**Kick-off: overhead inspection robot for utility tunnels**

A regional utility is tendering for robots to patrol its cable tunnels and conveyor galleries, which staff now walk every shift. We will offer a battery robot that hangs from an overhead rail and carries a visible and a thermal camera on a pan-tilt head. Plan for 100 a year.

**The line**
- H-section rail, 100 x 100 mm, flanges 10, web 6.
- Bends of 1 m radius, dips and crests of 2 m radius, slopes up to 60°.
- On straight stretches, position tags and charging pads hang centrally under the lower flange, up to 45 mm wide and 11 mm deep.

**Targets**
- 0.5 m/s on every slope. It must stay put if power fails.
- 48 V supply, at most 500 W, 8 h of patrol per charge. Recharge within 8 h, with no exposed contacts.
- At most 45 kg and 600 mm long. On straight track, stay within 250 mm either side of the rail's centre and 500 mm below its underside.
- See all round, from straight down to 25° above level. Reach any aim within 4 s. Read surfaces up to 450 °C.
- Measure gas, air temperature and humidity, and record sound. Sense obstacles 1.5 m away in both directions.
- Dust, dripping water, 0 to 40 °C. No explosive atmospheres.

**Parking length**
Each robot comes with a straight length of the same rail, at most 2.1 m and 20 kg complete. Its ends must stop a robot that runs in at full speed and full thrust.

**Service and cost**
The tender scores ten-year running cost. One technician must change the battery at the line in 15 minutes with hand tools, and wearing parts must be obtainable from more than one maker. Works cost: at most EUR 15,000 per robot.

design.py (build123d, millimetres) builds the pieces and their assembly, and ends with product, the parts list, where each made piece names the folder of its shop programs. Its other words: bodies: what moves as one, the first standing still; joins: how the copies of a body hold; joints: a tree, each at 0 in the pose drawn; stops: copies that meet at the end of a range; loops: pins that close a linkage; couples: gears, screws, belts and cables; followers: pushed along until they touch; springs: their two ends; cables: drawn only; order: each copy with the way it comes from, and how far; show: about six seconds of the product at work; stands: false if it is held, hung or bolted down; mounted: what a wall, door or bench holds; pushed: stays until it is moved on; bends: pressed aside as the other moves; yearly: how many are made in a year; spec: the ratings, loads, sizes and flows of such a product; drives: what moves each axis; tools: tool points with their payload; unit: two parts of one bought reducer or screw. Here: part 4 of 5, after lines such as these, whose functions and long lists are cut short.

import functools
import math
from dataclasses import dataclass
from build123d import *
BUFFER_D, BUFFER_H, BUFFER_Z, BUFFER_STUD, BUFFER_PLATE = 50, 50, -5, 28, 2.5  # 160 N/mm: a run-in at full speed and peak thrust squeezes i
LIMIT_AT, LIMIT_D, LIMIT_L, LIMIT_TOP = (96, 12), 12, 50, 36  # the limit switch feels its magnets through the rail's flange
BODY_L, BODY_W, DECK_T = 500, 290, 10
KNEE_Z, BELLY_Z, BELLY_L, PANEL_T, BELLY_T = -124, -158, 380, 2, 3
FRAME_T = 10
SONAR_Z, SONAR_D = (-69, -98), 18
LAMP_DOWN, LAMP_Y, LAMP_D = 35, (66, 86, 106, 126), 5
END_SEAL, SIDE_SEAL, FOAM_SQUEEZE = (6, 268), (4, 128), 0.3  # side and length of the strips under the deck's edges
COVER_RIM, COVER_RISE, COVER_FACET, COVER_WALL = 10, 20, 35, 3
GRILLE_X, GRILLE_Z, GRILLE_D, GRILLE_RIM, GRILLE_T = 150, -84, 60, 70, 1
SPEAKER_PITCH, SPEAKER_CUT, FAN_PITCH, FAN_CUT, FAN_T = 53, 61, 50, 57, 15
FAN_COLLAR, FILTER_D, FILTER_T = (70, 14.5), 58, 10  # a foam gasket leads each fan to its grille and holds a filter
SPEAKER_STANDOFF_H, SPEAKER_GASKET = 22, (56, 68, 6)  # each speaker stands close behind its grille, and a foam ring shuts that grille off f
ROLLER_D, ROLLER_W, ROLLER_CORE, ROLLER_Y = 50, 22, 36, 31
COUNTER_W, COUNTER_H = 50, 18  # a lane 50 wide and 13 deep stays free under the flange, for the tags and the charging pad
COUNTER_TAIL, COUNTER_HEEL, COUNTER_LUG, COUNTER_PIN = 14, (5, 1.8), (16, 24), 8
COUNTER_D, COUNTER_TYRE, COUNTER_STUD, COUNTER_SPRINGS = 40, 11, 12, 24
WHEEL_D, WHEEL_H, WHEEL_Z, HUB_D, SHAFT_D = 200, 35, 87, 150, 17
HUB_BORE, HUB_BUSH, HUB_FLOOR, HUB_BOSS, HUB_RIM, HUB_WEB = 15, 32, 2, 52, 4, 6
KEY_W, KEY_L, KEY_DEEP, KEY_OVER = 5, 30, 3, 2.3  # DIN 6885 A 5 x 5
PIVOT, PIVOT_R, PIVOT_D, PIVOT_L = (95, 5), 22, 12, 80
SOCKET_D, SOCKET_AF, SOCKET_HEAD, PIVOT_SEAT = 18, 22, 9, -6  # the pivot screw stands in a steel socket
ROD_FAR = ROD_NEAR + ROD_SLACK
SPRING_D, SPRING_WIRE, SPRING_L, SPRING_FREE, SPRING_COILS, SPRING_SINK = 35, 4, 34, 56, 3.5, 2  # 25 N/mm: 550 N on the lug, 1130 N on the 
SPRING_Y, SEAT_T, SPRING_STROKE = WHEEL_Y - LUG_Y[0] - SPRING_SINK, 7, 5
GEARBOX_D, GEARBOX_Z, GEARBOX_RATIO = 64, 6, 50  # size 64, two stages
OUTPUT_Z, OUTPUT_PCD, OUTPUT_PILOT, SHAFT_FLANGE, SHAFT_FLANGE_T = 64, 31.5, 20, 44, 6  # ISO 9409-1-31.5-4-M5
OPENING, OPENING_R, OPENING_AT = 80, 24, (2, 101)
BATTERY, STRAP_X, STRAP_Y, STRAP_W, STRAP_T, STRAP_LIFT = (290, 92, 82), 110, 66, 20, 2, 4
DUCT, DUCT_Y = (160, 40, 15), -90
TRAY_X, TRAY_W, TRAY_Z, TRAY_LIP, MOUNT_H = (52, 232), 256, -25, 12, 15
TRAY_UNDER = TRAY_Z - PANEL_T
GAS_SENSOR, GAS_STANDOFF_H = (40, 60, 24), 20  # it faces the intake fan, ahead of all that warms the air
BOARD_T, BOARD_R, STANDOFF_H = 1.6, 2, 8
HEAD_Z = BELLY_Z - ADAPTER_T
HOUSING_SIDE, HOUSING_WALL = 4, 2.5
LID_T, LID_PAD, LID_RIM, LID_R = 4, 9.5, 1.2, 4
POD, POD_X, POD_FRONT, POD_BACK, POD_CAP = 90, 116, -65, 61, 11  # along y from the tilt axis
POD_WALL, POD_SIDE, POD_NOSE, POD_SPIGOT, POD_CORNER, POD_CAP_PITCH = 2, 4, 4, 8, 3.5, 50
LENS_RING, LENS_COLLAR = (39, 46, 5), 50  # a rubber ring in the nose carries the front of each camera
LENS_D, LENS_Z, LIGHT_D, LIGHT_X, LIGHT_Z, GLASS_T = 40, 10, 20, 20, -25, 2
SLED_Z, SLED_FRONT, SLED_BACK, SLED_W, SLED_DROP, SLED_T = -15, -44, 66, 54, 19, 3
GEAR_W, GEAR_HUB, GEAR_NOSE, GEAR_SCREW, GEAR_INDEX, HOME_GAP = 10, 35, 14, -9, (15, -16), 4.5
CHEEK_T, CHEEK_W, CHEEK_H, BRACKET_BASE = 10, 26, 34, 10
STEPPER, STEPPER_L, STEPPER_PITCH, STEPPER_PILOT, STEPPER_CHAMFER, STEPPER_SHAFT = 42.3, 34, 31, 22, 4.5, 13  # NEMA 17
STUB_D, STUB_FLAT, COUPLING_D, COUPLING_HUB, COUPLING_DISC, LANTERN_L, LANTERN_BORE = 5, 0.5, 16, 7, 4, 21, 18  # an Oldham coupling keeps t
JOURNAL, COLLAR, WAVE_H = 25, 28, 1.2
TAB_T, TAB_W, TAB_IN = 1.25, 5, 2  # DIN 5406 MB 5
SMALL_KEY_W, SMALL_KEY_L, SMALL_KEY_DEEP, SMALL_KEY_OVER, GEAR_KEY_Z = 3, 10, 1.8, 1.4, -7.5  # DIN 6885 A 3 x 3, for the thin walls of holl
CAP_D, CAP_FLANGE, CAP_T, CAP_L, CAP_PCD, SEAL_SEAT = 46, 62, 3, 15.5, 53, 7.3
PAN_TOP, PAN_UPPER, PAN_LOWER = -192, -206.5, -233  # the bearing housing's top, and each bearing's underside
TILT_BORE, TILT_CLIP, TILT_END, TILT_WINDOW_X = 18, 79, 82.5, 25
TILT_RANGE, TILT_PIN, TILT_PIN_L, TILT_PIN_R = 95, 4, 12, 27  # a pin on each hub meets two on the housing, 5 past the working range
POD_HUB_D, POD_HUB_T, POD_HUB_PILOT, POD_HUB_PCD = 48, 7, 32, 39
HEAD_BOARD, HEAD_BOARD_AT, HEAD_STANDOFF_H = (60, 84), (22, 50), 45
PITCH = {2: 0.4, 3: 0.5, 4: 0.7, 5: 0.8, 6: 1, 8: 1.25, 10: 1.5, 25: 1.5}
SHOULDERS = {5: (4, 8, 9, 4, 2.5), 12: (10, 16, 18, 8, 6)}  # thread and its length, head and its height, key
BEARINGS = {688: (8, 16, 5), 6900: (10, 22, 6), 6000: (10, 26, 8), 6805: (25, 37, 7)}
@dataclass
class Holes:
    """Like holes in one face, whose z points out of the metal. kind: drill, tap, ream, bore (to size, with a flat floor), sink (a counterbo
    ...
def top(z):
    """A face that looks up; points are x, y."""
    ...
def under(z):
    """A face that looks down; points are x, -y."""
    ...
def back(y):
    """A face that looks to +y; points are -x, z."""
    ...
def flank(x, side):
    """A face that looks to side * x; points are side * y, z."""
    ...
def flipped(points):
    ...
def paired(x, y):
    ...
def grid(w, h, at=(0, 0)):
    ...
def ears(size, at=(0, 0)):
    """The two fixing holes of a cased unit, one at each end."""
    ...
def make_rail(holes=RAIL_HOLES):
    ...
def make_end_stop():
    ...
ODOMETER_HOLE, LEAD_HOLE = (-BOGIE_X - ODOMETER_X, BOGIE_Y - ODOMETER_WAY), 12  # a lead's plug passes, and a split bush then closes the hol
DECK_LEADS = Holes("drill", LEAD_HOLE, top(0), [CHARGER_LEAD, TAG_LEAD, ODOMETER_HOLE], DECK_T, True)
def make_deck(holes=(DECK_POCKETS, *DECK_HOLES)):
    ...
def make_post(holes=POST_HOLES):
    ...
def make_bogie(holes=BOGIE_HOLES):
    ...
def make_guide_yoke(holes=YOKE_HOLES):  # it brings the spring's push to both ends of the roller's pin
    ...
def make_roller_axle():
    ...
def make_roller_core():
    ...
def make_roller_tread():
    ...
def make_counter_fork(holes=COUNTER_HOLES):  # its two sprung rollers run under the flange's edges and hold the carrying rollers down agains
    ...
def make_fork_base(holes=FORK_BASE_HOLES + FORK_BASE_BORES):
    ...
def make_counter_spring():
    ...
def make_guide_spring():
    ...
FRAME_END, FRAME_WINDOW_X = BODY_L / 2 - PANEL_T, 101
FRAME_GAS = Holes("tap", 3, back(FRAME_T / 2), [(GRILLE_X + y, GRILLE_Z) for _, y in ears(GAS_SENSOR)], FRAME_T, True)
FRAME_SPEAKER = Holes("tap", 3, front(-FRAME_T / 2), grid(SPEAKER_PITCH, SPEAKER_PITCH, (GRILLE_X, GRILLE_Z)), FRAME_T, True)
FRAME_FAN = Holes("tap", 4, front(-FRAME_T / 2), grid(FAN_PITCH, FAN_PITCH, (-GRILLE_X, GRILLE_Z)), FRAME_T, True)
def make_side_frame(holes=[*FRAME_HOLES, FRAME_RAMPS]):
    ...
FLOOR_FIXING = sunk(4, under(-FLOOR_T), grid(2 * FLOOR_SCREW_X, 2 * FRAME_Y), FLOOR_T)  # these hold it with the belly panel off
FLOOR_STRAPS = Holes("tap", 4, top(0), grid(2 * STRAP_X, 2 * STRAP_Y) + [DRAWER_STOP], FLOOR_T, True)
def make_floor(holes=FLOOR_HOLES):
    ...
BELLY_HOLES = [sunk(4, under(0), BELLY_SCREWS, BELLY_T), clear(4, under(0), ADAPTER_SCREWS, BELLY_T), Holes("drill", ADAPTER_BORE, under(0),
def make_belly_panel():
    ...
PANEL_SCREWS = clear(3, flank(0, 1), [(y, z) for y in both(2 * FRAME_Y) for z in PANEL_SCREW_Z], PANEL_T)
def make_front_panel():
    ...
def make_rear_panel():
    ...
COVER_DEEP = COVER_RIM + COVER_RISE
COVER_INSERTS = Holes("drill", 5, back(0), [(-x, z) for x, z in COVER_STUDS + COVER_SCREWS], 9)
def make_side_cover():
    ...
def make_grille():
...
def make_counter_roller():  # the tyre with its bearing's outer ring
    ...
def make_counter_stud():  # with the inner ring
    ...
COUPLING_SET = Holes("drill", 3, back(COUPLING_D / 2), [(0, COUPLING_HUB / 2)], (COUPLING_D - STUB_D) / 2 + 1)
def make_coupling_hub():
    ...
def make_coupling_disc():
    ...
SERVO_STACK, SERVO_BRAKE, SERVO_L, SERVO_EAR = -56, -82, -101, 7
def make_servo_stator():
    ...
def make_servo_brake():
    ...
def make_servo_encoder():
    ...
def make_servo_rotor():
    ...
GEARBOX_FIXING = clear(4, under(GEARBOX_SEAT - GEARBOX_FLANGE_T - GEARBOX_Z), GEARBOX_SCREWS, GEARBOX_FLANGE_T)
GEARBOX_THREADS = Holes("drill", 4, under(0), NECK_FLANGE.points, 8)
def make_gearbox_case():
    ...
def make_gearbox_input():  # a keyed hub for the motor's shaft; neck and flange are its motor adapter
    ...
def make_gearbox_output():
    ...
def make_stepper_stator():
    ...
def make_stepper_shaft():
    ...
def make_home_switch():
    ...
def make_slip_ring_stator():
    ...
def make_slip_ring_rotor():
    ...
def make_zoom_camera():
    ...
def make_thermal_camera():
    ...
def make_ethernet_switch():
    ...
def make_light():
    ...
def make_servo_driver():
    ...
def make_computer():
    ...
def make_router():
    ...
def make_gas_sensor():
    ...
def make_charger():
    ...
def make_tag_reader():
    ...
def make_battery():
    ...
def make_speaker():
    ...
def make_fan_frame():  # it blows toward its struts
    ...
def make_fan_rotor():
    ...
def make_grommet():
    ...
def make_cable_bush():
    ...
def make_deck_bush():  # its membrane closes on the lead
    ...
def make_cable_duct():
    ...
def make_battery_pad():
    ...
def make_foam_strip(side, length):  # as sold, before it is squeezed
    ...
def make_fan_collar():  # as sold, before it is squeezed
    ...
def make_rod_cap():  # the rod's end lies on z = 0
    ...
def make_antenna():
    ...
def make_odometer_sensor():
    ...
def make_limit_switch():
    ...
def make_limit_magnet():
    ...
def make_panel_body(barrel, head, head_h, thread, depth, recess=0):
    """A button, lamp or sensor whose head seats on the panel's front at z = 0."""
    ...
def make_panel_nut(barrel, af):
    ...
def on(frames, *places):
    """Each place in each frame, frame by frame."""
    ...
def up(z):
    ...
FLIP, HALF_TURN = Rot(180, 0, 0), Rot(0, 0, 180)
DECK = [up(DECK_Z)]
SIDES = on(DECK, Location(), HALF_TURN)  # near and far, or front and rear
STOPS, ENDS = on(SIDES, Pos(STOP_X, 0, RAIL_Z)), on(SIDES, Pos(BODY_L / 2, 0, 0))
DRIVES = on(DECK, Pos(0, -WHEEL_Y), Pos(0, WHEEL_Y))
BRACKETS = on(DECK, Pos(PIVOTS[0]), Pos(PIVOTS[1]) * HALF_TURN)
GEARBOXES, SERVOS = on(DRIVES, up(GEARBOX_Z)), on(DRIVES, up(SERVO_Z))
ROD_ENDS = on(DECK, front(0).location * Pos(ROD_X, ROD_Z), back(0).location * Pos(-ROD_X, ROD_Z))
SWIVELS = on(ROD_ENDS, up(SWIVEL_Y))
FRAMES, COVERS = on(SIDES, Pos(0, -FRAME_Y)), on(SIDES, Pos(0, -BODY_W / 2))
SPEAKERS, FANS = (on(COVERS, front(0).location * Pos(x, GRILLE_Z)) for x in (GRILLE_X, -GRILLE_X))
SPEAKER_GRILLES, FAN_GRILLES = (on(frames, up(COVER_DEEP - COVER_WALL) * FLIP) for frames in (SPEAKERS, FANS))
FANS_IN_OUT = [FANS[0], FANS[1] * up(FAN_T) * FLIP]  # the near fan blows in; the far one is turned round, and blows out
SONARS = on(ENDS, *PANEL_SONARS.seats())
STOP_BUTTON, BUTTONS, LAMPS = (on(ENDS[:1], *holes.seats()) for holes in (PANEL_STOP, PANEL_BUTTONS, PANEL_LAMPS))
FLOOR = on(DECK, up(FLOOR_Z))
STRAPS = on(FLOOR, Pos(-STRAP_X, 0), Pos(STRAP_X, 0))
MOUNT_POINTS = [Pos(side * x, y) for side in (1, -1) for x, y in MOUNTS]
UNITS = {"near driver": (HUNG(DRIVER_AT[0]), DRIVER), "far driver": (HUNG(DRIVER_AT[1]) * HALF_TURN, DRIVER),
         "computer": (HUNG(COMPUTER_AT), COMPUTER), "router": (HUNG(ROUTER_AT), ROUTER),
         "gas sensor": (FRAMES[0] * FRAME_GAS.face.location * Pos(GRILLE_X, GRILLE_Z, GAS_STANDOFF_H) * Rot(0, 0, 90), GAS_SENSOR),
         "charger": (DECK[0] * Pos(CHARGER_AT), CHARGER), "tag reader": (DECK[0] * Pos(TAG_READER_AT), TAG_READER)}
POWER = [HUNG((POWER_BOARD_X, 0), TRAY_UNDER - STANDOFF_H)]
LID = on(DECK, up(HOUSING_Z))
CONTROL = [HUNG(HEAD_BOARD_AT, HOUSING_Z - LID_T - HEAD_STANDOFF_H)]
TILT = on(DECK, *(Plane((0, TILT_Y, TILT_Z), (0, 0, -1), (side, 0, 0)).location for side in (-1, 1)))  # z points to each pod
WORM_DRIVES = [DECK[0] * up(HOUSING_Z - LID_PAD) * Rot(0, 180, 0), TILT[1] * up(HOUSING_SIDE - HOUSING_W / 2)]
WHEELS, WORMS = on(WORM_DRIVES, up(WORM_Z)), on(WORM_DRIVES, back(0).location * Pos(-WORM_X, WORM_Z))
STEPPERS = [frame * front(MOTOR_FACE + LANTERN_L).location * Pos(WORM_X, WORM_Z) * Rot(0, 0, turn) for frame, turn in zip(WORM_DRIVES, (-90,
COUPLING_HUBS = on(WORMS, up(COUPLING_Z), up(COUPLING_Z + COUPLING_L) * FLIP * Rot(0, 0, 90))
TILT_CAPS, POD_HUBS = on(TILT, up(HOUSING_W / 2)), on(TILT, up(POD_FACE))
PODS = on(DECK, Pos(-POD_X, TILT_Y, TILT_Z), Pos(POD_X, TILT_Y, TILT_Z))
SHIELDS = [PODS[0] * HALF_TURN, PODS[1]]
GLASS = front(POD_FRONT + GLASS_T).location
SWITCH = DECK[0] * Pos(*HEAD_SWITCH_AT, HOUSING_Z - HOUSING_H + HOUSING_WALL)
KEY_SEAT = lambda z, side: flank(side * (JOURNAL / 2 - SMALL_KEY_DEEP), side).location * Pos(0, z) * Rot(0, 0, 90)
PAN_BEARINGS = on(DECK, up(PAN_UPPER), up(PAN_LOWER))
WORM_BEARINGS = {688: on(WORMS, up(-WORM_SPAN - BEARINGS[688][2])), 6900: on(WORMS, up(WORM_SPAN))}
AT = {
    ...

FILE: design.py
    "Pivot bracket": BRACKETS, "Bracket screw": on(BRACKETS, *BRACKET_FEET.seats()), "Pivot socket": BRACKETS, "Pivot screw": on(BRACKETS, up(PIVOT_SEAT)),
    "Gearbox case": GEARBOXES, "Gearbox input": GEARBOXES, "Gearbox output": GEARBOXES, "Gearbox screw": on(GEARBOXES, *GEARBOX_FIXING.seats()),
    "Motor neck": DRIVES, "Neck screw": on(DRIVES, *NECK_FLANGE.seats()), "Motor boot": on(DECK, Pos(*flipped([OPENING_AT])[0]), Pos(OPENING_AT) * Rot(0, 0, -90)),
    "Motor flange": DRIVES, "Flange screw": on(DRIVES, *FLANGE_CLAMP.seats(), *FLANGE_LOCK.seats()),
    "Servo stator": SERVOS, "Servo brake": SERVOS, "Servo encoder": SERVOS, "Servo rotor": SERVOS, "Servo screw": on(DRIVES, *FLANGE_MOTOR.seats(SERVO_EAR)),
    "Wheel shaft": DRIVES, "Shaft screw": on(DRIVES, *SHAFT_SCREWS.seats()), "Shaft dowel": on(DRIVES, *SHAFT_DOWEL.seats(-10)),
    "Wheel key": on(DRIVES, flank(HUB_BORE / 2 - KEY_DEEP, 1).location * Pos(0, KEY_Z) * Rot(0, 0, 90)),
    "Wheel hub": on(DRIVES, up(WHEEL_Z)), "Hub bush": on(DRIVES, up(WHEEL_Z)), "Wheel tread": on(DRIVES, up(WHEEL_Z)),
    "Wheel washer": on(DRIVES, up(WHEEL_Z + WHEEL_H)), "Wheel screw": on(DRIVES, up(WHEEL_Z + WHEEL_H + WASHER_T)),
    "Tie rod": ROD_ENDS[:1], "Swivel ball": SWIVELS, "Swivel ring": SWIVELS, "Spring cup": on(ROD_ENDS, up(SPRING_Y)),
    "Spring": on(ROD_ENDS, up(SPRING_Y)), "Spring seat": on(ROD_ENDS, up(SPRING_Y + SPRING_L)), "Spring nut": on(ROD_ENDS, up(SPRING_Y + SPRING_L + SEAT_T)),
    "Rod cap": on(ROD_ENDS[1:], up(ROD_FAR)),

    # box
    "Side frame": FRAMES, "Side cover": COVERS, "Cover insert": on(COVERS, *COVER_INSERTS.seats()), "Cover screw": on(COVERS, *COVER_INSERTS.seats()),
    "End seal": on(SIDES, Pos(FRAME_END, 0, -DECK_T)), "Side seal": on(COVERS, up(-DECK_T) * Rot(0, 0, -90)), "Fan collar": FAN_GRILLES, "Filter": FAN_GRILLES,
    "Grille": on(COVERS, *(back(COVER_WALL - GRILLE_T - COVER_DEEP).location * Pos(x, GRILLE_Z) for x in (-GRILLE_X, GRILLE_X))),
    "Antenna": on(COVERS[1:], back(COVER_WALL - COVER_DEEP).location * Pos(0, GRILLE_Z)),
    "Speaker": on(SPEAKERS, up(SPEAKER_STANDOFF_H)), "Speaker standoff": on(FRAMES, *FRAME_SPEAKER.seats()), "Speaker screw": on(FRAMES, *FRAME_SPEAKER.seats(SPEAKER_STANDOFF_H + 0.8)),
    "Speaker gasket": SPEAKER_GRILLES, "Fan frame": FANS_IN_OUT, "Fan rotor": FANS_IN_OUT, "Fan screw": on(FRAMES, *FRAME_FAN.seats(FAN_T)),
    "Front panel": ENDS[:1], "Rear panel": ENDS[1:], "Panel screw": on(ENDS, *PANEL_SCREWS.seats()),
    "Sonar": SONARS, "Sonar nut": SONARS, "Lamp": LAMPS, "Lamp nut": LAMPS,
    "Stop button": STOP_BUTTON, "Stop button cap": on(STOP_BUTTON, up(-0.5)), "Stop button nut": STOP_BUTTON,
    "Button": BUTTONS[:1], "Button cap": on(BUTTONS[:1], up(-0.5)), "Button nut": BUTTONS[:1],
    "Start button": BUTTONS[1:], "Start button cap": on(BUTTONS[1:], up(-0.5)), "Start button nut": BUTTONS[1:],
    "Floor": FLOOR, "Floor screw": on(FLOOR, *FLOOR_FIXING.seats()), "Belly panel": on(DECK, up(BELLY_Z)), "Belly screw": on(DECK, *(up(BELLY_Z) * seat for seat in BELLY_HOLES[0].seats())),
    "Battery tray": FLOOR, "Battery": on(FLOOR, up(STRAP_T)), "Battery strap": STRAPS, "Battery pad": on(STRAPS, up(HOOP_H)),
    "Strap spacer": on(FLOOR, *FLOOR_STRAPS.seats()), "Strap screw": on(FLOOR, *FLOOR_STRAPS.seats(STRAP_SOLE)[:-1]),
    "Thumb screw": on(FLOOR, FLOOR_STRAPS.seats(STRAP_LIFT)[-1]), "Drawer screw": on(FLOOR, *DRAWER_SCREWS.seats()),
    "Front tray": on(DECK, up(TRAY_Z)), "Rear tray": on(DECK, up(TRAY_Z)),
    "Rubber mount": on(on(DECK, *MOUNT_POINTS), up(-DECK_T) * FLIP), "Mount nut": on(on(DECK, *MOUNT_POINTS), up(TRAY_UNDER) * FLIP),
    "Clinch nut": on(on(DECK, up(TRAY_Z)), *FRONT_TRAY_HOLES[-1].seats(), *REAR_TRAY_HOLES[-1].seats()),
    "Grommet": on(DECK, Pos(*ODOMETER_HOLE, TRAY_Z)), "Deck bush": on(DECK, *(seat * FLIP for seat in DECK_LEADS.seats(-DECK_T))), "Cable duct": on(FLOOR, Pos(0, DUCT_Y)),
    "Servo driver": [UNITS["near driver"][0], UNITS["far driver"][0]],
    **{name.capitalize(): [UNITS[name][0]] for name in ("computer", "router", "gas sensor", "charger", "tag reader")},
    "Gas standoff": on(FRAMES[:1], *FRAME_GAS.seats()),
    "Unit screw": [place * Pos(x, y, 2) for place, size in list(UNITS.values())[:5] for x, y in ears(size)],
    "Deck unit screw": [place * Pos(x, y, 2) for place, size in list(UNITS.values())[5:] for x, y in ears(size)],
    "Power board": POWER, "Power standoff": on(POWER, *(Pos(x, y, -STANDOFF_H) for x, y in POWER_BOARD_SCREWS)),
    "Power board screw": on(POWER, *(Pos(x, y, BOARD_T) for x, y in POWER_BOARD_SCREWS)),
    # head
    "Adapter": on(DECK, up(HEAD_Z)), "Adapter screw": on(on(DECK, up(HEAD_Z)), *ADAPTER_FIXING.seats()),
    "Head base": on(DECK, up(HEAD_Z)), "Base screw": on(on(DECK, up(HEAD_Z)), *ADAPTER_HEAD.seats()), "Lip screw": on(on(DECK, up(HEAD_Z)), *BASE_LIPS.seats()),
    "Pan spindle": DECK, "Spindle screw": on(DECK, *SPINDLE_SCREWS.seats()), "Tab washer": on(DECK, up(PAN_NUT_Z) * FLIP), "Spindle nut": on(DECK, up(PAN_NUT_Z - TAB_T) * FLIP),
    "Pan spacer": on(DECK, up(PAN_LOWER + BEARINGS[6805][2])), "Pan key": on(DECK, KEY_SEAT(PAN_KEY_Z, 1)),
    "Slip ring stator": on(DECK, up(SPINDLE_TOP)), "Slip ring rotor": on(DECK, up(SPINDLE_TOP)), "Slip ring screw": on(DECK, *SPINDLE_HOLES[1].seats(2)),
    "Pan bearing housing": DECK, "Pan housing screw": on(DECK, *PAN_CAP_SCREWS.seats()), "Pan seal": on(DECK, up(PAN_TOP - SEAL_SEAT + 7) * FLIP),
    "Pan bearing inner": PAN_BEARINGS, "Pan bearing outer": PAN_BEARINGS,
    "Housing lid": LID, "Lid screw": on(LID, *LID_FIXING.seats()), "Head housing": LID,
    "Worm bracket": WORM_DRIVES, "Mesh washer": on(LID, *LID_BRACKET.seats(), *HOUSING_BRACKET.seats()),
    "Pan bracket screw": on(LID, *LID_BRACKET.seats(0.8)), "Tilt bracket screw": on(LID, *HOUSING_BRACKET.seats(0.8)),
    "Worm": WORMS, "Worm shim": on(WORMS, up(WORM_END)), "Motor lantern": on(WORMS, up(MOTOR_FACE)), "Coupling hub": COUPLING_HUBS, "Coupling disc": on(WORMS, up(STUB_END)),
    "Worm set screw": on(COUPLING_HUBS, *COUPLING_SET.seats(STUB_D / 2 - STUB_FLAT + 5 - COUPLING_D / 2)),
    "Nose bearing inner": WORM_BEARINGS[688], "Nose bearing outer": WORM_BEARINGS[688], "Worm bearing inner": WORM_BEARINGS[6900], "Worm bearing outer": WORM_BEARINGS[6900],
    "Stepper stator": STEPPERS, "Stepper shaft": on(WORMS, up(MOTOR_FACE + LANTERN_L) * FLIP * Rot(0, 0, -90)), "Stepper screw": on(WORM_DRIVES, *(seat * FLIP for seat in WORM_BRACKET_MOTOR.seats(-CHEEK_T))),
    "Worm wheel": WHEELS, "Wheel set screw": on(WHEELS, *GEAR_SET.seats(SMALL_KEY_TOP + 6 - GEAR_HUB / 2)), "Index magnet": on(WHEELS, *GEAR_MAGNET.seats(-2)),
    "Home switch": on(WORM_DRIVES, up(CHEEK_H)), "Home screw": on(WORM_DRIVES, *WORM_BRACKET_HOLES[-1].seats(3)),
    "Head board": CONTROL, "Head standoff": on(CONTROL, *(Pos(x, y, -HEAD_STANDOFF_H) for x, y in HEAD_BOARD_HOLES)),
    "Head board screw": on(CONTROL, *(Pos(x, y, BOARD_T) for x, y in HEAD_BOARD_HOLES)),
    "Ethernet switch": [SWITCH],
    "Tilt shaft": TILT[1:], "Cable bush": on(TILT[1:], *TILT_WINDOW.seats()), "Tilt key": on(TILT[1:], *(KEY_SEAT(z, -1) for z in TILT_KEYS)),
    "Wave washer": on(TILT[1:], up(TILT_COLLAR[1])), "Pod circlip": on(TILT, up(TILT_CLIP)),
    "Tilt stop pin": on(LID, *(seat for holes in HOUSING_PINS for seat in holes.seats(-HOUSING_SIDE))), "Hub pin": on(POD_HUBS, *POD_HUB_PIN.seats(-POD_HUB_PIN.depth)),
    "Tilt bearing cap": TILT_CAPS, "Tilt cap screw": on(TILT_CAPS, *TILT_CAP_SCREWS.seats()), "Tilt seal": on(TILT_CAPS, up(CAP_T - SEAL_SEAT + 7) * FLIP),
    "Tilt bearing inner": on(TILT, up(TILT_BEARING_X)), "Tilt bearing outer": on(TILT, up(TILT_BEARING_X)),
    "Pod hub": POD_HUBS, "Pod hub screw": on(POD_HUBS, *POD_HUB_SCREWS.seats()), "Pod set screw": on(POD_HUBS, *POD_HUB_SET.seats(SMALL_KEY_TOP + 10 - POD_HUB_D / 2)),
    "Camera pod": PODS[:1], "Thermal pod": PODS[1:], "Pod cap": on(PODS, Pos(0, POD_BACK)),
    "Pod cap screw": on(PODS, *pod_holes(1)["cap"].seats()), "Lens ring": on(PODS, back(POD_FRONT + POD_NOSE).location * Pos(0, LENS_Z)),
    "Camera window": on(PODS[:1], GLASS * Pos(0, LENS_Z)), "Thermal window": on(PODS[1:], GLASS * Pos(0, LENS_Z)),
    "Light window": on(PODS[:1], *(GLASS * Pos(at) for at in paired(LIGHT_X, LIGHT_Z))),
    "Shield": SHIELDS, "Shield screw": on(SHIELDS, *SHIELD_FIXING.seats()),
    "Sled": PODS, "Sled screw": on(PODS, *SLED_FIXING.seats()), "Zoom camera": PODS[:1], "Thermal camera": PODS[1:], "Camera screw": on(PODS, *SLED_CAMERA.seats()),
    "Light": on(PODS[:1], *(seat * FLIP for seat in SLED_LIGHTS.seats(-SLED_T))), "Light screw": on(PODS[:1], *SLED_LIGHTS.seats()),
}

if __name__ == "__main__":
    assembly = Compound(children=[
        AT["Rail"][0] * make_rail(),  # Rail-1
        *[at * make_end_stop() for at in AT["End stop"]],  # End stop
        *[at * make_buffer() for at in AT["Buffer"]],  # Buffer
        *[at * make_buffer_foot() for at in AT["Buffer foot"]],  # Buffer foot
        *[at * make_buffer_plate() for at in AT["Buffer plate"]],  # Buffer plate
        *[at * make_nut(10, 16, 8.4, 3) for at in AT["Buffer nut"]],  # Buffer nut
        *[at * make_cap_screw(8, 35) for at in AT["Stop bolt"]],  # Stop bolt
        *[at * make_nut(8, 13, 6.8, 2.4) for at in AT["Stop nut"]],  # Stop nut
        *[at * make_limit_magnet() for at in AT["Limit magnet"]],  # Limit magnet
        *[at * make_cap_screw(4, 20) for at in AT["Limit screw"]],  # Limit screw
        AT["Deck"][0] * make_deck(),  # Deck-1
        *[at * make_post() for at in AT["Post"]],  # Post
        *[at * make_dowel(5, 16) for at in AT["Deck dowel"]],  # Deck dowel
        *[at * make_cap_screw(6, 20) for at in AT["Post screw"]],  # Post screw
        *[at * make_cap_screw(5, 90) for at in AT["Tie screw"]],  # Tie screw
        *[at * make_bogie() for at in AT["Bogie"]],  # Bogie
        *[at * make_bush(8, 5.5, 15) for at in AT["Bogie bush"]],  # Bogie bush
        *[at * make_dowel(8, 14) for at in AT["Upper pivot pin"]],  # Upper pivot pin
        *[at * make_dowel(8, 26) for at in AT["Lower pivot pin"]],  # Lower pivot pin
        *[at * make_dowel(8, 55) for at in AT["Drop pin"]],  # Drop pin
        *[at * make_roller_axle() for at in AT["Roller axle"]],  # Roller axle
        *[at * make_nut(8, 13, 6.8, 2.4) for at in AT["Axle nut"]],  # Axle nut
        *[at * make_roller_core() for at in AT["Roller core"]],  # Roller core
        *[at * make_roller_tread() for at in AT["Roller tread"]],  # Roller tread
        *[at * make_inner_ring(6000) for at in AT["Roller bearing inner"]],  # Roller bearing inner
        *[at * make_outer_ring(6000) for at in AT["Roller bearing outer"]],  # Roller bearing outer
        *[at * make_bore_circlip() for at in AT["Roller circlip"]],  # Roller circlip
        *[at * make_shaft_circlip(9.6, 1, 1.8, 3.3) for at in AT["Axle circlip"]],  # Axle circlip
        *[at * make_guide_roller() for at in AT["Guide roller"]],  # Guide roller
        *[at * make_guide_sleeve() for at in AT["Guide sleeve"]],  # Guide sleeve
        *[at * make_guide_yoke() for at in AT["Guide yoke"]],  # Guide yoke
        *[at * make_guide_pin() for at in AT["Guide pin"]],  # Guide pin
        *[at * make_guide_clip() for at in AT["Guide clip"]],  # Guide clip
        *[at * make_guide_spring() for at in AT["Guide spring"]],  # Guide spring
        AT["Odometer magnet"][0] * make_ring(27, ROLLER_CORE, 2),  # Odometer magnet-1
        AT["Odometer sensor"][0] * make_odometer_sensor(),  # Odometer sensor-1
        AT["Odometer nut"][0] * make_nut(8, 13, 4),  # Odometer nut-1
        *[at * make_counter_fork() for at in AT["Counter fork"]],  # Counter fork
        *[at * make_bush(8, 10, 15) for at in AT["Fork bush"]],  # Fork bush
        *[at * make_dowel(COUNTER_PIN, COUNTER_W) for at in AT["Fork pin"]],  # Fork pin
        AT["Fork base"][0] * make_fork_base(),  # Fork base-1
        *[at * make_cap_screw(6, 20) for at in AT["Fork screw"]],  # Fork screw
        *[at * make_counter_roller() for at in AT["Counter roller"]],  # Counter roller
        *[at * make_counter_stud() for at in AT["Counter stud"]],  # Counter stud
        *[at * make_counter_spring() for at in AT["Counter spring"]],  # Counter spring
        AT["Limit switch"][0] * make_limit_switch(),  # Limit switch-1
        AT["Limit nut"][0] * make_nut(LIMIT_D, 18, 6),  # Limit nut-1
        AT["Near arm"][0] * make_near_arm(),  # Near arm-1
        AT["Far arm"][0] * make_far_arm(),  # Far arm-1
        *[at * make_bush(12, 12, 20) for at in AT["Arm bush"]],  # Arm bush
        *[at * make_pivot_bracket() for at in AT["Pivot bracket"]],  # Pivot bracket
        *[at * make_cap_screw(8, 20) for at in AT["Bracket screw"]],  # Bracket screw
        *[at * make_pivot_socket() for at in AT["Pivot socket"]],  # Pivot socket
        *[at * make_shoulder_screw(PIVOT_D, PIVOT_L) for at in AT["Pivot screw"]],  # Pivot screw
        *[at * make_gearbox_case() for at in AT["Gearbox case"]],  # Gearbox case
        *[at * make_gearbox_input() for at in AT["Gearbox input"]],  # Gearbox input
        *[at * make_gearbox_output() for at in AT["Gearbox output"]],  # Gearbox output
        *[at * make_cap_screw(4, 16) for at in AT["Gearbox screw"]],  # Gearbox screw
        *[at * make_motor_neck() for at in AT["Motor neck"]],  # Motor neck
        *[at * make_sunk_screw(4, 10) for at in AT["Neck screw"]],  # Neck screw
        *[at * make_motor_flange() for at in AT["Motor flange"]],  # Motor flange
        *[at * make_cap_screw(3, 18) for at in AT["Flange screw"]],  # Flange screw
        *[at * make_motor_boot() for at in AT["Motor boot"]],  # Motor boot
        *[at * make_servo_stator() for at in AT["Servo stator"]],  # Servo stator
        *[at * make_servo_brake() for at in AT["Servo brake"]],  # Servo brake
        *[at * make_servo_encoder() for at in AT["Servo encoder"]],  # Servo encoder
        *[at * make_servo_rotor() for at in AT["Servo rotor"]],  # Servo rotor
        *[at * make_cap_screw(5, 16) for at in AT["Servo screw"]],  # Servo screw
        *[at * make_wheel_shaft() for at in AT["Wheel shaft"]],  # Wheel shaft
        *[at * make_sunk_screw(5, 12) for at in AT["Shaft screw"]],  # Shaft screw
        *[at * make_dowel(5, 10) for at in AT["Shaft dowel"]],  # Shaft dowel
        *[at * make_key(KEY_W, KEY_L) for at in AT["Wheel key"]],  # Wheel key
        *[at * make_wheel_hub() for at in AT["Wheel hub"]],  # Wheel hub
        *[at * make_hub_bush() for at in AT["Hub bush"]],  # Hub bush
        *[at * make_wheel_tread() for at in AT["Wheel tread"]],  # Wheel tread
        *[at * make_wheel_washer() for at in AT["Wheel washer"]],  # Wheel washer
        *[at * make_cap_screw(5, 16) for at in AT["Wheel screw"]],  # Wheel screw
        AT["Tie rod"][0] * make_tie_rod(),  # Tie rod-1
        *[at * make_swivel_ball() for at in AT["Swivel ball"]],  # Swivel ball
        *[at * make_swivel_ring() for at in AT["Swivel ring"]],  # Swivel ring
        *[at * make_spring_cup() for at in AT["Spring cup"]],  # Spring cup
        *[at * make_spring() for at in AT["Spring"]],  # Spring
        *[at * make_spring_seat() for at in AT["Spring seat"]],  # Spring seat
        *[at * make_nut(10, 16, 8.4, 3) for at in AT["Spring nut"]],  # Spring nut
        AT["Rod cap"][0] * make_rod_cap(),  # Rod cap-1
        *[at * make_side_frame() for at in AT["Side frame"]],  # Side frame
        *[at * make_side_cover() for at in AT["Side cover"]],  # Side cover
        *[at * make_insert() for at in AT["Cover insert"]],  # Cover insert
        *[at * make_shoulder_screw(5, FRAME_T) for at in AT["Cover screw"]],  # Cover screw
        *[at * make_foam_strip(*END_SEAL) for at in AT["End seal"]],  # End seal
        *[at * make_foam_strip(*SIDE_SEAL) for at in AT["Side seal"]],  # Side seal
        *[at * make_fan_collar() for at in AT["Fan collar"]],  # Fan collar
        *[at * make_ring(0, FILTER_D + 1, FILTER_T) for at in AT["Filter"]],  # Filter
        *[at * make_grille() for at in AT["Grille"]],  # Grille
        AT["Antenna"][0] * make_antenna(),  # Antenna-1
        *[at * make_speaker() for at in AT["Speaker"]],  # Speaker
        *[at * make_standoff(SPEAKER_STANDOFF_H) for at in AT["Speaker standoff"]],  # Speaker standoff
        *[at * make_button_screw(3, 6) for at in AT["Speaker screw"]],  # Speaker screw
        *[at * make_ring(*SPEAKER_GASKET) for at in AT["Speaker gasket"]],  # Speaker gasket
        *[at * make_fan_frame() for at in AT["Fan frame"]],  # Fan frame
        *[at * make_fan_rotor() for at in AT["Fan rotor"]],  # Fan rotor
        *[at * make_button_screw(4, 25) for at in AT["Fan screw"]],  # Fan screw
        AT["Front panel"][0] * make_front_panel(),  # Front panel-1
        AT["Rear panel"][0] * make_rear_panel(),  # Rear panel-1
        *[at * make_button_screw(3, 8) for at in AT["Panel screw"]],  # Panel screw
        *[at * make_panel_body(SONAR_D, 20, 1, 25, 45, 13) for at in AT["Sonar"]],  # Sonar
        *[at * make_panel_nut(SONAR_D, 24) for at in AT["Sonar nut"]],  # Sonar nut
        *[at * make_panel_body(LAMP_D, 6.5, 1, 8, 16) for at in AT["Lamp"]],  # Lamp
        *[at * make_panel_nut(LAMP_D, 7) for at in AT["Lamp nut"]],  # Lamp nut
        AT["Stop button"][0] * make_panel_body(19, 22, 2, 16, 30, 16),  # Stop button-1
        AT["Stop button cap"][0] * make_ring(0, 15.8, 2.5),  # Stop button cap-1
        AT["Stop button nut"][0] * make_panel_nut(19, 22),  # Stop button nut-1
        AT["Button"][0] * make_panel_body(16, 18, 2, 15, 26, 13),  # Button-1
        AT["Button cap"][0] * make_ring(0, 12.8, 2.5),  # Button cap-1
        AT["Button nut"][0] * make_panel_nut(16, 18),  # Button nut-1
        AT["Start button"][0] * make_panel_body(16, 18, 2, 15, 26, 13),  # Start button-1
        AT["Start button cap"][0] * make_ring(0, 12.8, 2.5),  # Start button cap-1
        AT["Start button nut"][0] * make_panel_nut(16, 18),  # Start button nut-1
        AT["Floor"][0] * make_floor(),  # Floor-1
        *[at * make_sunk_screw(4, 12) for at in AT["Floor screw"]],  # Floor screw
        AT["Belly panel"][0] * make_belly_panel(),  # Belly panel-1
        *[at * make_sunk_screw(4, 16) for at in AT["Belly screw"]],  # Belly screw
        AT["Battery tray"][0] * make_battery_tray(),  # Battery tray-1
        AT["Battery"][0] * make_battery(),  # Battery-1
        *[at * make_battery_strap() for at in AT["Battery strap"]],  # Battery strap
        *[at * make_battery_pad() for at in AT["Battery pad"]],  # Battery pad
        *[at * make_ring(4.3, 8, STRAP_LIFT) for at in AT["Strap spacer"]],  # Strap spacer
        *[at * make_cap_screw(4, 10) for at in AT["Strap screw"]],  # Strap screw
        AT["Thumb screw"][0] * make_thumb_screw(),  # Thumb screw-1
        *[at * make_cap_screw(4, 6) for at in AT["Drawer screw"]],  # Drawer screw
        AT["Cable duct"][0] * make_cable_duct(),  # Cable duct-1
        AT["Front tray"][0] * make_front_tray(),  # Front tray-1
        AT["Rear tray"][0] * make_rear_tray(),  # Rear tray-1
        *[at * make_rubber_mount() for at in AT["Rubber mount"]],  # Rubber mount
        *[at * make_nut(4, 7, 3.2, 1.8) for at in AT["Mount nut"]],  # Mount nut
        *[at * make_clinch_nut() for at in AT["Clinch nut"]],  # Clinch nut
        *[at * make_deck_bush() for at in AT["Deck bush"]],  # Deck bush
        AT["Grommet"][0] * make_grommet(),  # Grommet-1
        *[at * make_servo_driver() for at in AT["Servo driver"]],  # Servo driver
        AT["Computer"][0] * make_computer(),  # Computer-1
        AT["Router"][0] * make_router(),  # Router-1
        AT["Gas sensor"][0] * make_gas_sensor(),  # Gas sensor-1
        *[at * make_standoff(GAS_STANDOFF_H) for at in AT["Gas standoff"]],  # Gas standoff
        AT["Charger"][0] * make_charger(),  # Charger-1
        AT["Tag reader"][0] * make_tag_reader(),  # Tag reader-1
        *[at * make_cap_screw(3, 6) for at in AT["Unit screw"]],  # Unit screw
        *[at * make_cap_screw(3, 8) for at in AT["Deck unit screw"]],  # Deck unit screw
        AT["Power board"][0] * make_power_board(),  # Power board-1
        *[at * make_standoff(STANDOFF_H) for at in AT["Power standoff"]],  # Power standoff
        *[at * make_cap_screw(3, 6) for at in AT["Power board screw"]],  # Power board screw
        AT["Adapter"][0] * make_adapter(),  # Adapter-1
        *[at * make_cap_screw(4, 20) for at in AT["Adapter screw"]],  # Adapter screw
        AT["Head base"][0] * make_head_base(),  # Head base-1
        *[at * make_cap_screw(6, 20) for at in AT["Base screw"]],  # Base screw
        *[at * make_sunk_screw(4, 10) for at in AT["Lip screw"]],  # Lip screw
        AT["Pan spindle"][0] * make_pan_spindle(),  # Pan spindle-1
        *[at * make_sunk_screw(4, 10) for at in AT["Spindle screw"]],  # Spindle screw
        AT["Tab washer"][0] * make_tab_washer(),  # Tab washer-1
        AT["Spindle nut"][0] * make_ring_nut(),  # Spindle nut-1
        AT["Pan spacer"][0] * make_pan_spacer(),  # Pan spacer-1
        AT["Pan key"][0] * make_key(SMALL_KEY_W, SMALL_KEY_L),  # Pan key-1
        AT["Slip ring stator"][0] * make_slip_ring_stator(),  # Slip ring stator-1
        AT["Slip ring rotor"][0] * make_slip_ring_rotor(),  # Slip ring rotor-1
        *[at * make_cap_screw(2, 6) for at in AT["Slip ring screw"]],  # Slip ring screw
        AT["Pan bearing housing"][0] * make_pan_bearing_housing(),  # Pan bearing housing-1
        *[at * make_sunk_screw(3, 10) for at in AT["Pan housing screw"]],  # Pan housing screw

        AT["Pan seal"][0] * make_seal(COLLAR, 40),  # Pan seal-1
        *[at * make_inner_ring(6805) for at in AT["Pan bearing inner"]],  # Pan bearing inner
        *[at * make_outer_ring(6805) for at in AT["Pan bearing outer"]],  # Pan bearing outer
        AT["Housing lid"][0] * make_housing_lid(),  # Housing lid-1
        *[at * make_sunk_screw(3, 10) for at in AT["Lid screw"]],  # Lid screw
        AT["Head housing"][0] * make_head_housing(),  # Head housing-1
        *[at * make_worm_bracket() for at in AT["Worm bracket"]],  # Worm bracket
        *[at * make_ring(4.3, 9, 0.8) for at in AT["Mesh washer"]],  # Mesh washer
        *[at * make_button_screw(4, 16) for at in AT["Pan bracket screw"]],  # Pan bracket screw
        *[at * make_button_screw(4, 12) for at in AT["Tilt bracket screw"]],  # Tilt bracket screw
        *[at * make_worm() for at in AT["Worm"]],  # Worm
        *[at * make_coupling_hub() for at in AT["Coupling hub"]],  # Coupling hub
        *[at * make_coupling_disc() for at in AT["Coupling disc"]],  # Coupling disc
        *[at * make_set_screw(3, 5) for at in AT["Worm set screw"]],  # Worm set screw
        *[at * make_motor_lantern() for at in AT["Motor lantern"]],  # Motor lantern
        *[at * make_ring(16, 21.95, 2) for at in AT["Worm shim"]],  # Worm shim
        *[at * make_inner_ring(688) for at in AT["Nose bearing inner"]],  # Nose bearing inner
        *[at * make_outer_ring(688) for at in AT["Nose bearing outer"]],  # Nose bearing outer
        *[at * make_inner_ring(6900) for at in AT["Worm bearing inner"]],  # Worm bearing inner
        *[at * make_outer_ring(6900) for at in AT["Worm bearing outer"]],  # Worm bearing outer
        *[at * make_stepper_stator() for at in AT["Stepper stator"]],  # Stepper stator
        *[at * make_stepper_shaft() for at in AT["Stepper shaft"]],  # Stepper shaft
        *[at * make_cap_screw(3, 35) for at in AT["Stepper screw"]],  # Stepper screw
        *[at * make_worm_wheel() for at in AT["Worm wheel"]],  # Worm wheel
        *[at * make_set_screw(4, 6) for at in AT["Wheel set screw"]],  # Wheel set screw
        *[at * make_ring(0, 2, 4) for at in AT["Index magnet"]],  # Index magnet
        *[at * make_home_switch() for at in AT["Home switch"]],  # Home switch
        *[at * make_button_screw(3, 8) for at in AT["Home screw"]],  # Home screw
        AT["Head board"][0] * make_head_board(),  # Head board-1
        *[at * make_standoff(HEAD_STANDOFF_H) for at in AT["Head standoff"]],  # Head standoff
        *[at * make_cap_screw(3, 6) for at in AT["Head board screw"]],  # Head board screw
        AT["Ethernet switch"][0] * make_ethernet_switch(),  # Ethernet switch-1
        AT["Tilt shaft"][0] * make_tilt_shaft(),  # Tilt shaft-1
        AT["Cable bush"][0] * make_cable_bush(),  # Cable bush-1
        *[at * make_key(SMALL_KEY_W, SMALL_KEY_L) for at in AT["Tilt key"]],  # Tilt key
        AT["Wave washer"][0] * make_wave_washer(),  # Wave washer-1
        *[at * make_shaft_circlip(TILT_GROOVE_D, 1.2, 3, 4.4) for at in AT["Pod circlip"]],  # Pod circlip
        *[at * make_dowel(TILT_PIN, TILT_PIN_L) for at in AT["Tilt stop pin"]],  # Tilt stop pin
        *[at * make_dowel(TILT_PIN, TILT_PIN_L) for at in AT["Hub pin"]],  # Hub pin
        *[at * make_tilt_bearing_cap() for at in AT["Tilt bearing cap"]],  # Tilt bearing cap
        *[at * make_sunk_screw(3, 8) for at in AT["Tilt cap screw"]],  # Tilt cap screw
        *[at * make_seal(JOURNAL, 40) for at in AT["Tilt seal"]],  # Tilt seal
        *[at * make_inner_ring(6805) for at in AT["Tilt bearing inner"]],  # Tilt bearing inner
        *[at * make_outer_ring(6805) for at in AT["Tilt bearing outer"]],  # Tilt bearing outer
        *[at * make_pod_hub() for at in AT["Pod hub"]],  # Pod hub
        *[at * make_sunk_screw(3, 12) for at in AT["Pod hub screw"]],  # Pod hub screw
        *[at * make_set_screw(4, 10) for at in AT["Pod set screw"]],  # Pod set screw
        AT["Camera pod"][0] * make_camera_pod(),  # Camera pod-1
        AT["Thermal pod"][0] * make_thermal_pod(),  # Thermal pod-1
        *[at * make_pod_cap() for at in AT["Pod cap"]],  # Pod cap
        *[at * make_button_screw(3, 6) for at in AT["Pod cap screw"]],  # Pod cap screw
        *[at * make_ring(*LENS_RING) for at in AT["Lens ring"]],  # Lens ring
        AT["Camera window"][0] * make_ring(0, LENS_D, GLASS_T),  # Camera window-1
        AT["Thermal window"][0] * make_ring(0, LENS_D, GLASS_T),  # Thermal window-1
        *[at * make_ring(0, LIGHT_D, GLASS_T) for at in AT["Light window"]],  # Light window
        *[at * make_shield() for at in AT["Shield"]],  # Shield
        *[at * make_button_screw(3, 6) for at in AT["Shield screw"]],  # Shield screw
        *[at * make_sled() for at in AT["Sled"]],  # Sled
        *[at * make_cap_screw(3, 8) for at in AT["Sled screw"]],  # Sled screw
        AT["Zoom camera"][0] * make_zoom_camera(),  # Zoom camera-1
        AT["Thermal camera"][0] * make_thermal_camera(),  # Thermal camera-1
        *[at * make_button_screw(3, 8) for at in AT["Camera screw"]],  # Camera screw
        *[at * make_light() for at in AT["Light"]],  # Light
        *[at * make_button_screw(3, 8) for at in AT["Light screw"]],  # Light screw
    ])

# ---------------------------------------------------------------- product


def every(*pieces):
    return [f"{piece}-{n + 1}" for piece in pieces for n in range(len(AT[piece]))]


def share(k, of, *pieces):
    """The k-th of so many equal shares of each piece's copies."""
    return [f"{piece}-{n + 1}" for piece in pieces for n in range(len(AT[piece])) if n * of // len(AT[piece]) == k]


def place_of(copy):
    piece, n = copy.rsplit("-", 1)
    return AT[piece][int(n) - 1]


def xyz(vector):
    return [round(v, 3) + 0.0 for v in vector]


def point(frame, *local):
    return xyz((frame * Pos(*local)).position if local else frame.position)


def way(frame, *local):
    return xyz((frame * Pos(*(local or (0, 0, 1)))).position - frame.position)


def made(material, finish, *pieces):
    return {piece: {"folder": piece.lower().replace(" ", "_"), "material": material, "finish": finish} for piece in pieces}


def standard(name, *pieces, **more):
    return {piece: {"bought": name, **more} for piece in pieces}


def unit(name, **parts):
    """The parts of one bought unit: material, finish, grams and threads of each."""
    return {piece.replace("_", " "): {"bought": name, "material": material, "finish": finish, "grams": grams, **({"threads": threads} if threads else {})}
            for piece, (material, finish, grams, *threads) in parts.items()}


def thread(male, d, z0, z1, pitch=None):
    return {"male": male, "d": d, "pitch": pitch or PITCH[d], "from": [0, 0, z0], "to": [0, 0, z1]}


def tapped(d, face, points, depth):
    return [{"male": False, "d": d, "pitch": PITCH[d], "from": point(seat), "to": point(seat, 0, 0, -depth)} for seat in Holes("tap", d, face, points, depth).seats()]


def shoulder_screw(piece, d, length, grams):
    m, tip = SHOULDERS[d][:2]
    return unit(f"shoulder screw {d} x {length}, M{m}, {'ISO 7379, ' * (d > 5)}12.9", **{piece: ("alloy steel 12.9", "blackened steel", grams, thread(True, m, 0, -tip))})


def panel_unit(name, piece, d, length, finish, grams, cap=None):
    nut = ("brass", "nickel", grams / 5, thread(False, d, -PANEL_T, -PANEL_T - 3, 1 if d > 8 else 0.5))
    return unit(name, **{piece: ("brass", finish, grams, thread(True, d, 0, -length, 1 if d > 8 else 0.5)), piece + " nut": nut}, **({piece + " cap": ("PC", cap, 1)} if cap else {}))


BLUE, BLACK, GREY, GREEN, YELLOW = "#2d7098 paint", "#262626 anodised aluminium", "#b9b9b9 paint", "#9db57c plastic", "#a8a32c paint"
BUSH, CLIP = ("filled PA6 with solid lubricant", "dark grey plastic"), ("spring steel", "blackened spring steel")
PIECES = {
    **made("aluminium 6063-T6", "#8a909f anodised aluminium", "Rail"),
    **made("mild steel S235", "zinc steel", "End stop"),
    **made("aluminium 6061-T6", BLACK, "Deck", "Post", "Bogie", "Counter fork", "Fork base", "Side frame", "Floor", "Adapter"),
    **made("aluminium 6061-T6", "#e4e4e4 anodised aluminium", "Near arm", "Far arm", "Motor neck", "Motor flange", "Roller core", "Worm bracket", "Motor lantern",
           "Pan spindle", "Pan spacer", "Pan bearing housing", "Tilt bearing cap", "Pod hub", "Tilt shaft"),
    **made("aluminium 6061-T6", "#636566 anodised aluminium", "Wheel hub", "Wheel washer"),
    **made("aluminium 6061-T6", "#276195 anodised aluminium", "Spring seat"),
    **made("stainless steel 304", "stainless steel", "Tie rod", "Guide yoke"),
    **made("stainless steel 303", "stainless steel", "Spring cup"),
    **made("aluminium 6061-T6", GREY, "Head base", "Housing lid", "Pod cap"),
    **made("aluminium A356", GREY, "Head housing", "Camera pod", "Thermal pod"),
    **made("aluminium 5052-H32", BLUE, "Front panel", "Rear panel", "Belly panel"),
    **made("aluminium 5052-H32", GREY, "Shield"),
    **made("aluminium 5052-H32", "aluminium", "Front tray", "Rear tray", "Sled"),
    **made("galvanised steel DX51D", "zinc steel", "Battery tray", "Battery strap"),
    **made("stainless steel 304", "#303030 paint", "Grille"),
    **made("alloy steel 42CrMo4", "nickel", "Roller axle", "Wheel shaft", "Hub bush", "Pivot socket"),
    **made("alloy steel 42CrMo4", "#303030 paint", "Pivot bracket"),
    **made("steel C45", "blackened steel", "Worm"),
    **made("phosphor bronze", "bronze", "Worm wheel"),
    **made("spring steel", YELLOW, "Spring", "Counter spring", "Guide spring"),
    **made("ABS V0", BLUE, "Side cover"),
    **made("TPU", GREEN, "Roller tread", "Wheel tread"),  # polyurethane of 95 Shore A
    **made("rubber CR", "black rubber", "Motor boot"),
    **made("FR4", "green", "Power board", "Head board"),
    **standard("ISO4762 M2x6", "Slip ring screw"), **standard("ISO4762 M3x6", "Unit screw", "Power board screw", "Head board screw"),
    **standard("ISO4762 M3x8", "Deck unit screw", "Sled screw"), **standard("ISO4762 M3x18", "Flange screw"), **standard("ISO4762 M3x35", "Stepper screw"), **standard("ISO4762 M4x6", "Drawer screw"),
    **standard("ISO4762 M4x10", "Strap screw"), **standard("ISO4762 M4x16", "Gearbox screw"), **standard("ISO4762 M4x20", "Adapter screw", finish="blackened steel"),
    **standard("ISO4762 M4x20", "Limit screw"), **standard("ISO4762 M5x16", "Servo screw", "Wheel screw"), **standard("ISO4762 M5x90", "Tie screw"),
    **standard("ISO4762 M6x20", "Post screw", "Fork screw", "Base screw"), **standard("ISO4762 M8x20", "Bracket screw"), **standard("ISO4762 M8x35", "Stop bolt"),
    **standard("ISO7380 M3x6", "Speaker screw", "Shield screw", "Pod cap screw"), **standard("ISO7380 M3x8", "Home screw", "Camera screw", "Light screw"),
    **standard("ISO7380 M3x8", "Panel screw", finish="blackened steel"), **standard("ISO10642 M4x16", "Belly screw", finish=BLUE),
    **standard("ISO7380 M4x12", "Tilt bracket screw"), **standard("ISO7380 M4x16", "Pan bracket screw"), **standard("ISO7089 M4", "Mesh washer"),
    **standard("ISO7380 M4x25", "Fan screw"), **standard("DIN6799 4", "Guide clip", finish="blackened spring steel"),
    **standard("ISO10642 M3x8", "Tilt cap screw"), **standard("ISO10642 M3x10", "Pan housing screw", "Lid screw"), **standard("ISO10642 M3x12", "Pod hub screw"),
    **standard("ISO10642 M4x10", "Neck screw", "Lip screw", "Spindle screw"), **standard("ISO10642 M4x12", "Floor screw"), **standard("ISO10642 M5x12", "Shaft screw"),
    **standard("ISO4026 M3x5", "Worm set screw"), **standard("ISO4026 M4x6", "Wheel set screw"), **standard("ISO4026 M4x10", "Pod set screw"),
    **standard("ISO10511 M4", "Mount nut"), **standard("ISO7040 M8", "Stop nut", "Axle nut"), **standard("ISO4035 M8x1", "Odometer nut"), **standard("ISO4035 M12x1", "Limit nut"),
    **standard("CLINCH M3", "Clinch nut"), **standard("ISO7040 M10", "Spring nut", "Buffer nut"),
    **standard("ISO2338 4x12", "Tilt stop pin", "Hub pin"), **standard("ISO2338 5x10", "Shaft dowel"), **standard("ISO2338 5x16", "Deck dowel"),
    **standard("ISO2338 8x14", "Upper pivot pin"), **standard("ISO2338 8x26", "Lower pivot pin"), **standard("ISO2338 8x50", "Fork pin"), **standard("ISO2338 8x55", "Drop pin"),
    **standard("INSERT M4x6", "Cover insert"), **standard("MAGNET 2x4", "Index magnet"),
    **{f"{name} bearing {ring}": {"bought": f"BEARING {size}"} for ring in ("inner", "outer")  # all are 2RS and greased for life, the rollers' with C3 play
       for name, size in (("Roller", 6000), ("Pan", 6805), ("Tilt", 6805), ("Nose", 688), ("Worm", 6900))},
    **unit("flanged plain bush 8 x 10 x 5.5, flange 15, plastic", Bogie_bush=(*BUSH, 0.4)),
    **unit("flanged plain bush 8 x 10 x 10, flange 15, plastic", Fork_bush=(*BUSH, 0.5)),
    **unit("flanged plain bush 12 x 14 x 12, flange 20, plastic", Arm_bush=(*BUSH, 0.9)),
    **unit("bore circlip DIN 472 26 x 1.2, groove 27.2 x 1.3", Roller_circlip=(*CLIP, 1.6)),
    **unit("shaft circlip DIN 471 10 x 1, groove 9.6 x 1.1", Axle_circlip=(*CLIP, 0.4)),
    **unit("shaft circlip DIN 471 25 x 1.2, groove 23.9 x 1.3", Pod_circlip=(*CLIP, 1.8)),
    **unit("spherical plain bearing GE 10, 10 x 22 x 12, steel on PTFE", Swivel_ball=("bearing steel", "bright steel", 11), Swivel_ring=("bearing steel", "bright steel", 8)),
    **unit("bearing lock nut KM 5, M25 x 1.5, 38 x 7", Spindle_nut=("steel", "bright steel", 28, thread(False, JOURNAL, 0, 7))),
    **unit("tab washer MB 5, DIN 5406, 25 x 42 x 1.25", Tab_washer=("steel", "bright steel", 6)),
    **unit("headed hinge pin 5 x 32, with a groove for an E-clip", Guide_pin=("stainless steel 303", "blackened steel", 6)),
    **unit("Oldham coupling 16 x 18, bores 5, 0.7 N m, for 1 mm and 3 degrees of misalignment", Coupling_hub=("aluminium", "aluminium", 3.5, *tapped(3, COUPLING_SET.face, COUPLING_SET.points, (COUPLING_D - STUB_D) / 2)),
           Coupling_disc=("acetal (POM)", "black plastic", 0.7)),
    **unit("wave spring washer 25 x 28.6 x 0.4, for 25 mm shaft, 60 N", Wave_washer=("spring steel", "bright steel", 0.4)),
    **unit("knurled thumb screw M4 x 8, with collar, head 16 x 9.5", Thumb_screw=("stainless steel 303", "stainless steel", 8.4, thread(True, 4, 0, -8))),
    **unit("aluminium round spacer M4 x 4, plain, outside 8", Strap_spacer=("aluminium", "aluminium", 0.4)),
    **unit("rotary shaft seal 25 x 40 x 7, type A, nbr", Tilt_seal=("rubber NBR", "black rubber", 11.8)),
    **unit("rotary shaft seal 28 x 40 x 7, type A, nbr", Pan_seal=("rubber NBR", "black rubber", 10)),
    **unit("support ring 16 x 22 x 2, steel, DIN 988", Worm_shim=("steel", "bright steel", 2.8)),
    **unit("parallel key DIN6885 A 5 x 5 x 30, steel C45", Wheel_key=("steel C45", "bright steel", 5.7)),
    **unit("parallel key DIN6885 A 3 x 3 x 10, steel C45", Pan_key=("steel C45", "bright steel", 0.66)),
    **unit("parallel key DIN6885 A 3 x 3 x 10, steel C45", Tilt_key=("steel C45", "bright steel", 0.66)),
    **shoulder_screw("Cover screw", 5, FRAME_T, 4), **shoulder_screw("Pivot screw", PIVOT_D, PIVOT_L, 94),
    **unit("brass spacer bolt M3 x 8, male-female", Power_standoff=("brass", "brass", 1.8, thread(True, 3, 0, -LID_T), thread(False, 3, STANDOFF_H, STANDOFF_H - 6))),
    **unit("brass spacer bolt M3 x 20, male-female", Gas_standoff=("brass", "brass", 4.4, thread(True, 3, 0, -LID_T), thread(False, 3, GAS_STANDOFF_H, GAS_STANDOFF_H - 6))),
    **unit("brass spacer bolt M3 x 22, male-female", Speaker_standoff=("brass", "brass", 4.8, thread(True, 3, 0, -LID_T), thread(False, 3, SPEAKER_STANDOFF_H, SPEAKER_STANDOFF_H - 6))),
    **unit("brass spacer bolt M3 x 45, male-female", Head_standoff=("brass", "brass", 10, thread(True, 3, 0, -LID_T), thread(False, 3, HEAD_STANDOFF_H, HEAD_STANDOFF_H - 6))),
    **unit("rubber buffer mount 15 x 15 M4, two studs 10 mm", Rubber_mount=("rubber", "black rubber", 8.4, thread(True, 4, 0, -DECK_T), thread(True, 4, MOUNT_H, MOUNT_H + DECK_T))),
    **unit("slit rubber grommet 5 x 12, for 2 mm sheet", Grommet=("rubber", "black rubber", 0.7)),
    **unit("split ribbed nylon cable bush 11 x 14", Cable_bush=("PA6", "black plastic", 0.5)),
    **unit("split ribbed cable bush 5 x 12, with sealing membrane", Deck_bush=("PA6", "black plastic", 1)),
    **unit("flat rubber ring 39 x 46 x 5, EPDM", Lens_ring=("rubber EPDM", "black rubber", 2.8)),
    **unit("push-on rubber ferrule for a 10 mm rod, outside 22, 25 long", Rod_cap=("rubber", "black rubber", 9)),
    **unit("self-adhesive closed-cell foam strip 6 x 6, 268 long", End_seal=("foam", "black rubber", 1.2)),
    **unit("self-adhesive closed-cell foam strip 4 x 4, 128 long", Side_seal=("foam", "black rubber", 0.3)),
    **unit("self-adhesive foam gasket for a 60 mm fan, 70 x 70 x 14.5", Fan_collar=("foam", "black rubber", 2)),
    **unit("self-adhesive closed-cell foam gasket for a loudspeaker, 56 x 68 x 6", Speaker_gasket=("foam", "black rubber", 0.8)),
    **unit("open-cell air filter pad 59 x 10, 30 ppi", Filter=("foam", "black rubber", 0.8)),
    **unit("self-adhesive wiring duct 40 x 15, 160 long", Cable_duct=("PVC", "grey plastic", 15)),
    **unit("self-adhesive foam strip 20 x 5, 30 long, faced with PTFE tape", Battery_pad=("foam", "black rubber", 0.5)),
    **unit("rubber buffer mount 50 x 50 M10, stud 28 mm and tapped hole", Buffer=("rubber", "black rubber", 99), Buffer_foot=("zinc steel", "zinc steel", 54.5, thread(True, 10, 0, -BUFFER_STUD)),
           Buffer_plate=("zinc steel", "zinc steel", 43.3, thread(False, 10, BUFFER_H, BUFFER_H - 10))),
    **unit("polyurethane guide roller 16 x 16 on two sealed ball bearings, bore 5, 150 N", Guide_roller=("polyurethane", "#a8a32c plastic", 5), Guide_sleeve=("bearing steel", "bright steel", 4)),
    **unit("polyurethane roller 40 x 11 on a sealed ball bearing 608, with stud M8 x 12, 300 N", Counter_roller=("polyurethane", "#a8a32c plastic", 20),
           Counter_stud=("bearing steel", "bright steel", 16, thread(True, 8, 0, -COUNTER_STUD))),
    **unit("brushless servo motor 60 mm, 48 V 200 W, 0.64 N m, 3000 rpm, with 24 V spring brake and 17-bit encoder", Servo_stator=("laminated steel", "black paint", 750),
           Servo_brake=("steel", "black paint", 330), Servo_encoder=("PA6", "black plastic", 100), Servo_rotor=("steel", "bright steel", 220)),
    **unit("two-stage planetary gearbox 50:1, size 64, 60 N m, output flange ISO 9409-1-31.5-4-M5 on a bearing for 150 N m of tilt",
           Gearbox_case=("steel", "blackened steel", 800, *tapped(4, under(0), GEARBOX_THREADS.points, GEARBOX_THREADS.depth)), Gearbox_input=("steel", "bright steel", 80),
           Gearbox_output=("steel", "bright steel", 520, *tapped(5, top(OUTPUT_Z - GEARBOX_Z), SHAFT_SCREWS.points, 9))),
    **unit("hybrid stepper motor NEMA 17 x 34, 1.2 A, 0.26 N m, shaft 5 x 13, with socket", Stepper_stator=("laminated steel", "black paint", 215, *tapped(3, top(0), grid(STEPPER_PITCH, STEPPER_PITCH), 4.5)),
           Stepper_shaft=("stainless steel", "bright steel", 3)),
    **unit("capsule slip ring 15.5 mm, 5 rings of 2 A and 100 Mbit Ethernet", Slip_ring_stator=("PC", "black plastic", 18), Slip_ring_rotor=("PC", "black plastic", 4)),
    **unit("ball-bearing fan 60 x 15, 12 V 1.5 W, 28 m3/h", Fan_frame=("PBT", "black plastic", 25), Fan_rotor=("PBT", "black plastic", 20)),
    **unit("weatherproof loudspeaker 66 mm, 8 ohm 5 W", Speaker=("steel", "black paint", 138)),
    **unit("lithium-ion battery pack 48 V 20 Ah, 13S4P, with protection board, thermistor and RS-485 charge gauge", Battery=("lithium cells", "#1f3f8f plastic", 4400)),
    **unit("servo driver 48 V, 10 A, 20 A peak, CAN, with brake output and safe torque off", Servo_driver=("aluminium", "black paint", 290)),
    **unit("fanless industrial computer 12 V 15 W with CAN, RS-485, digital inputs and outputs, watchdog relay, audio amplifier and microphone", Computer=("aluminium", "dark grey paint", 480)),
    **unit("industrial Wi-Fi router 12 V 4 W with Ethernet switch", Router=("steel", "dark grey paint", 170)),
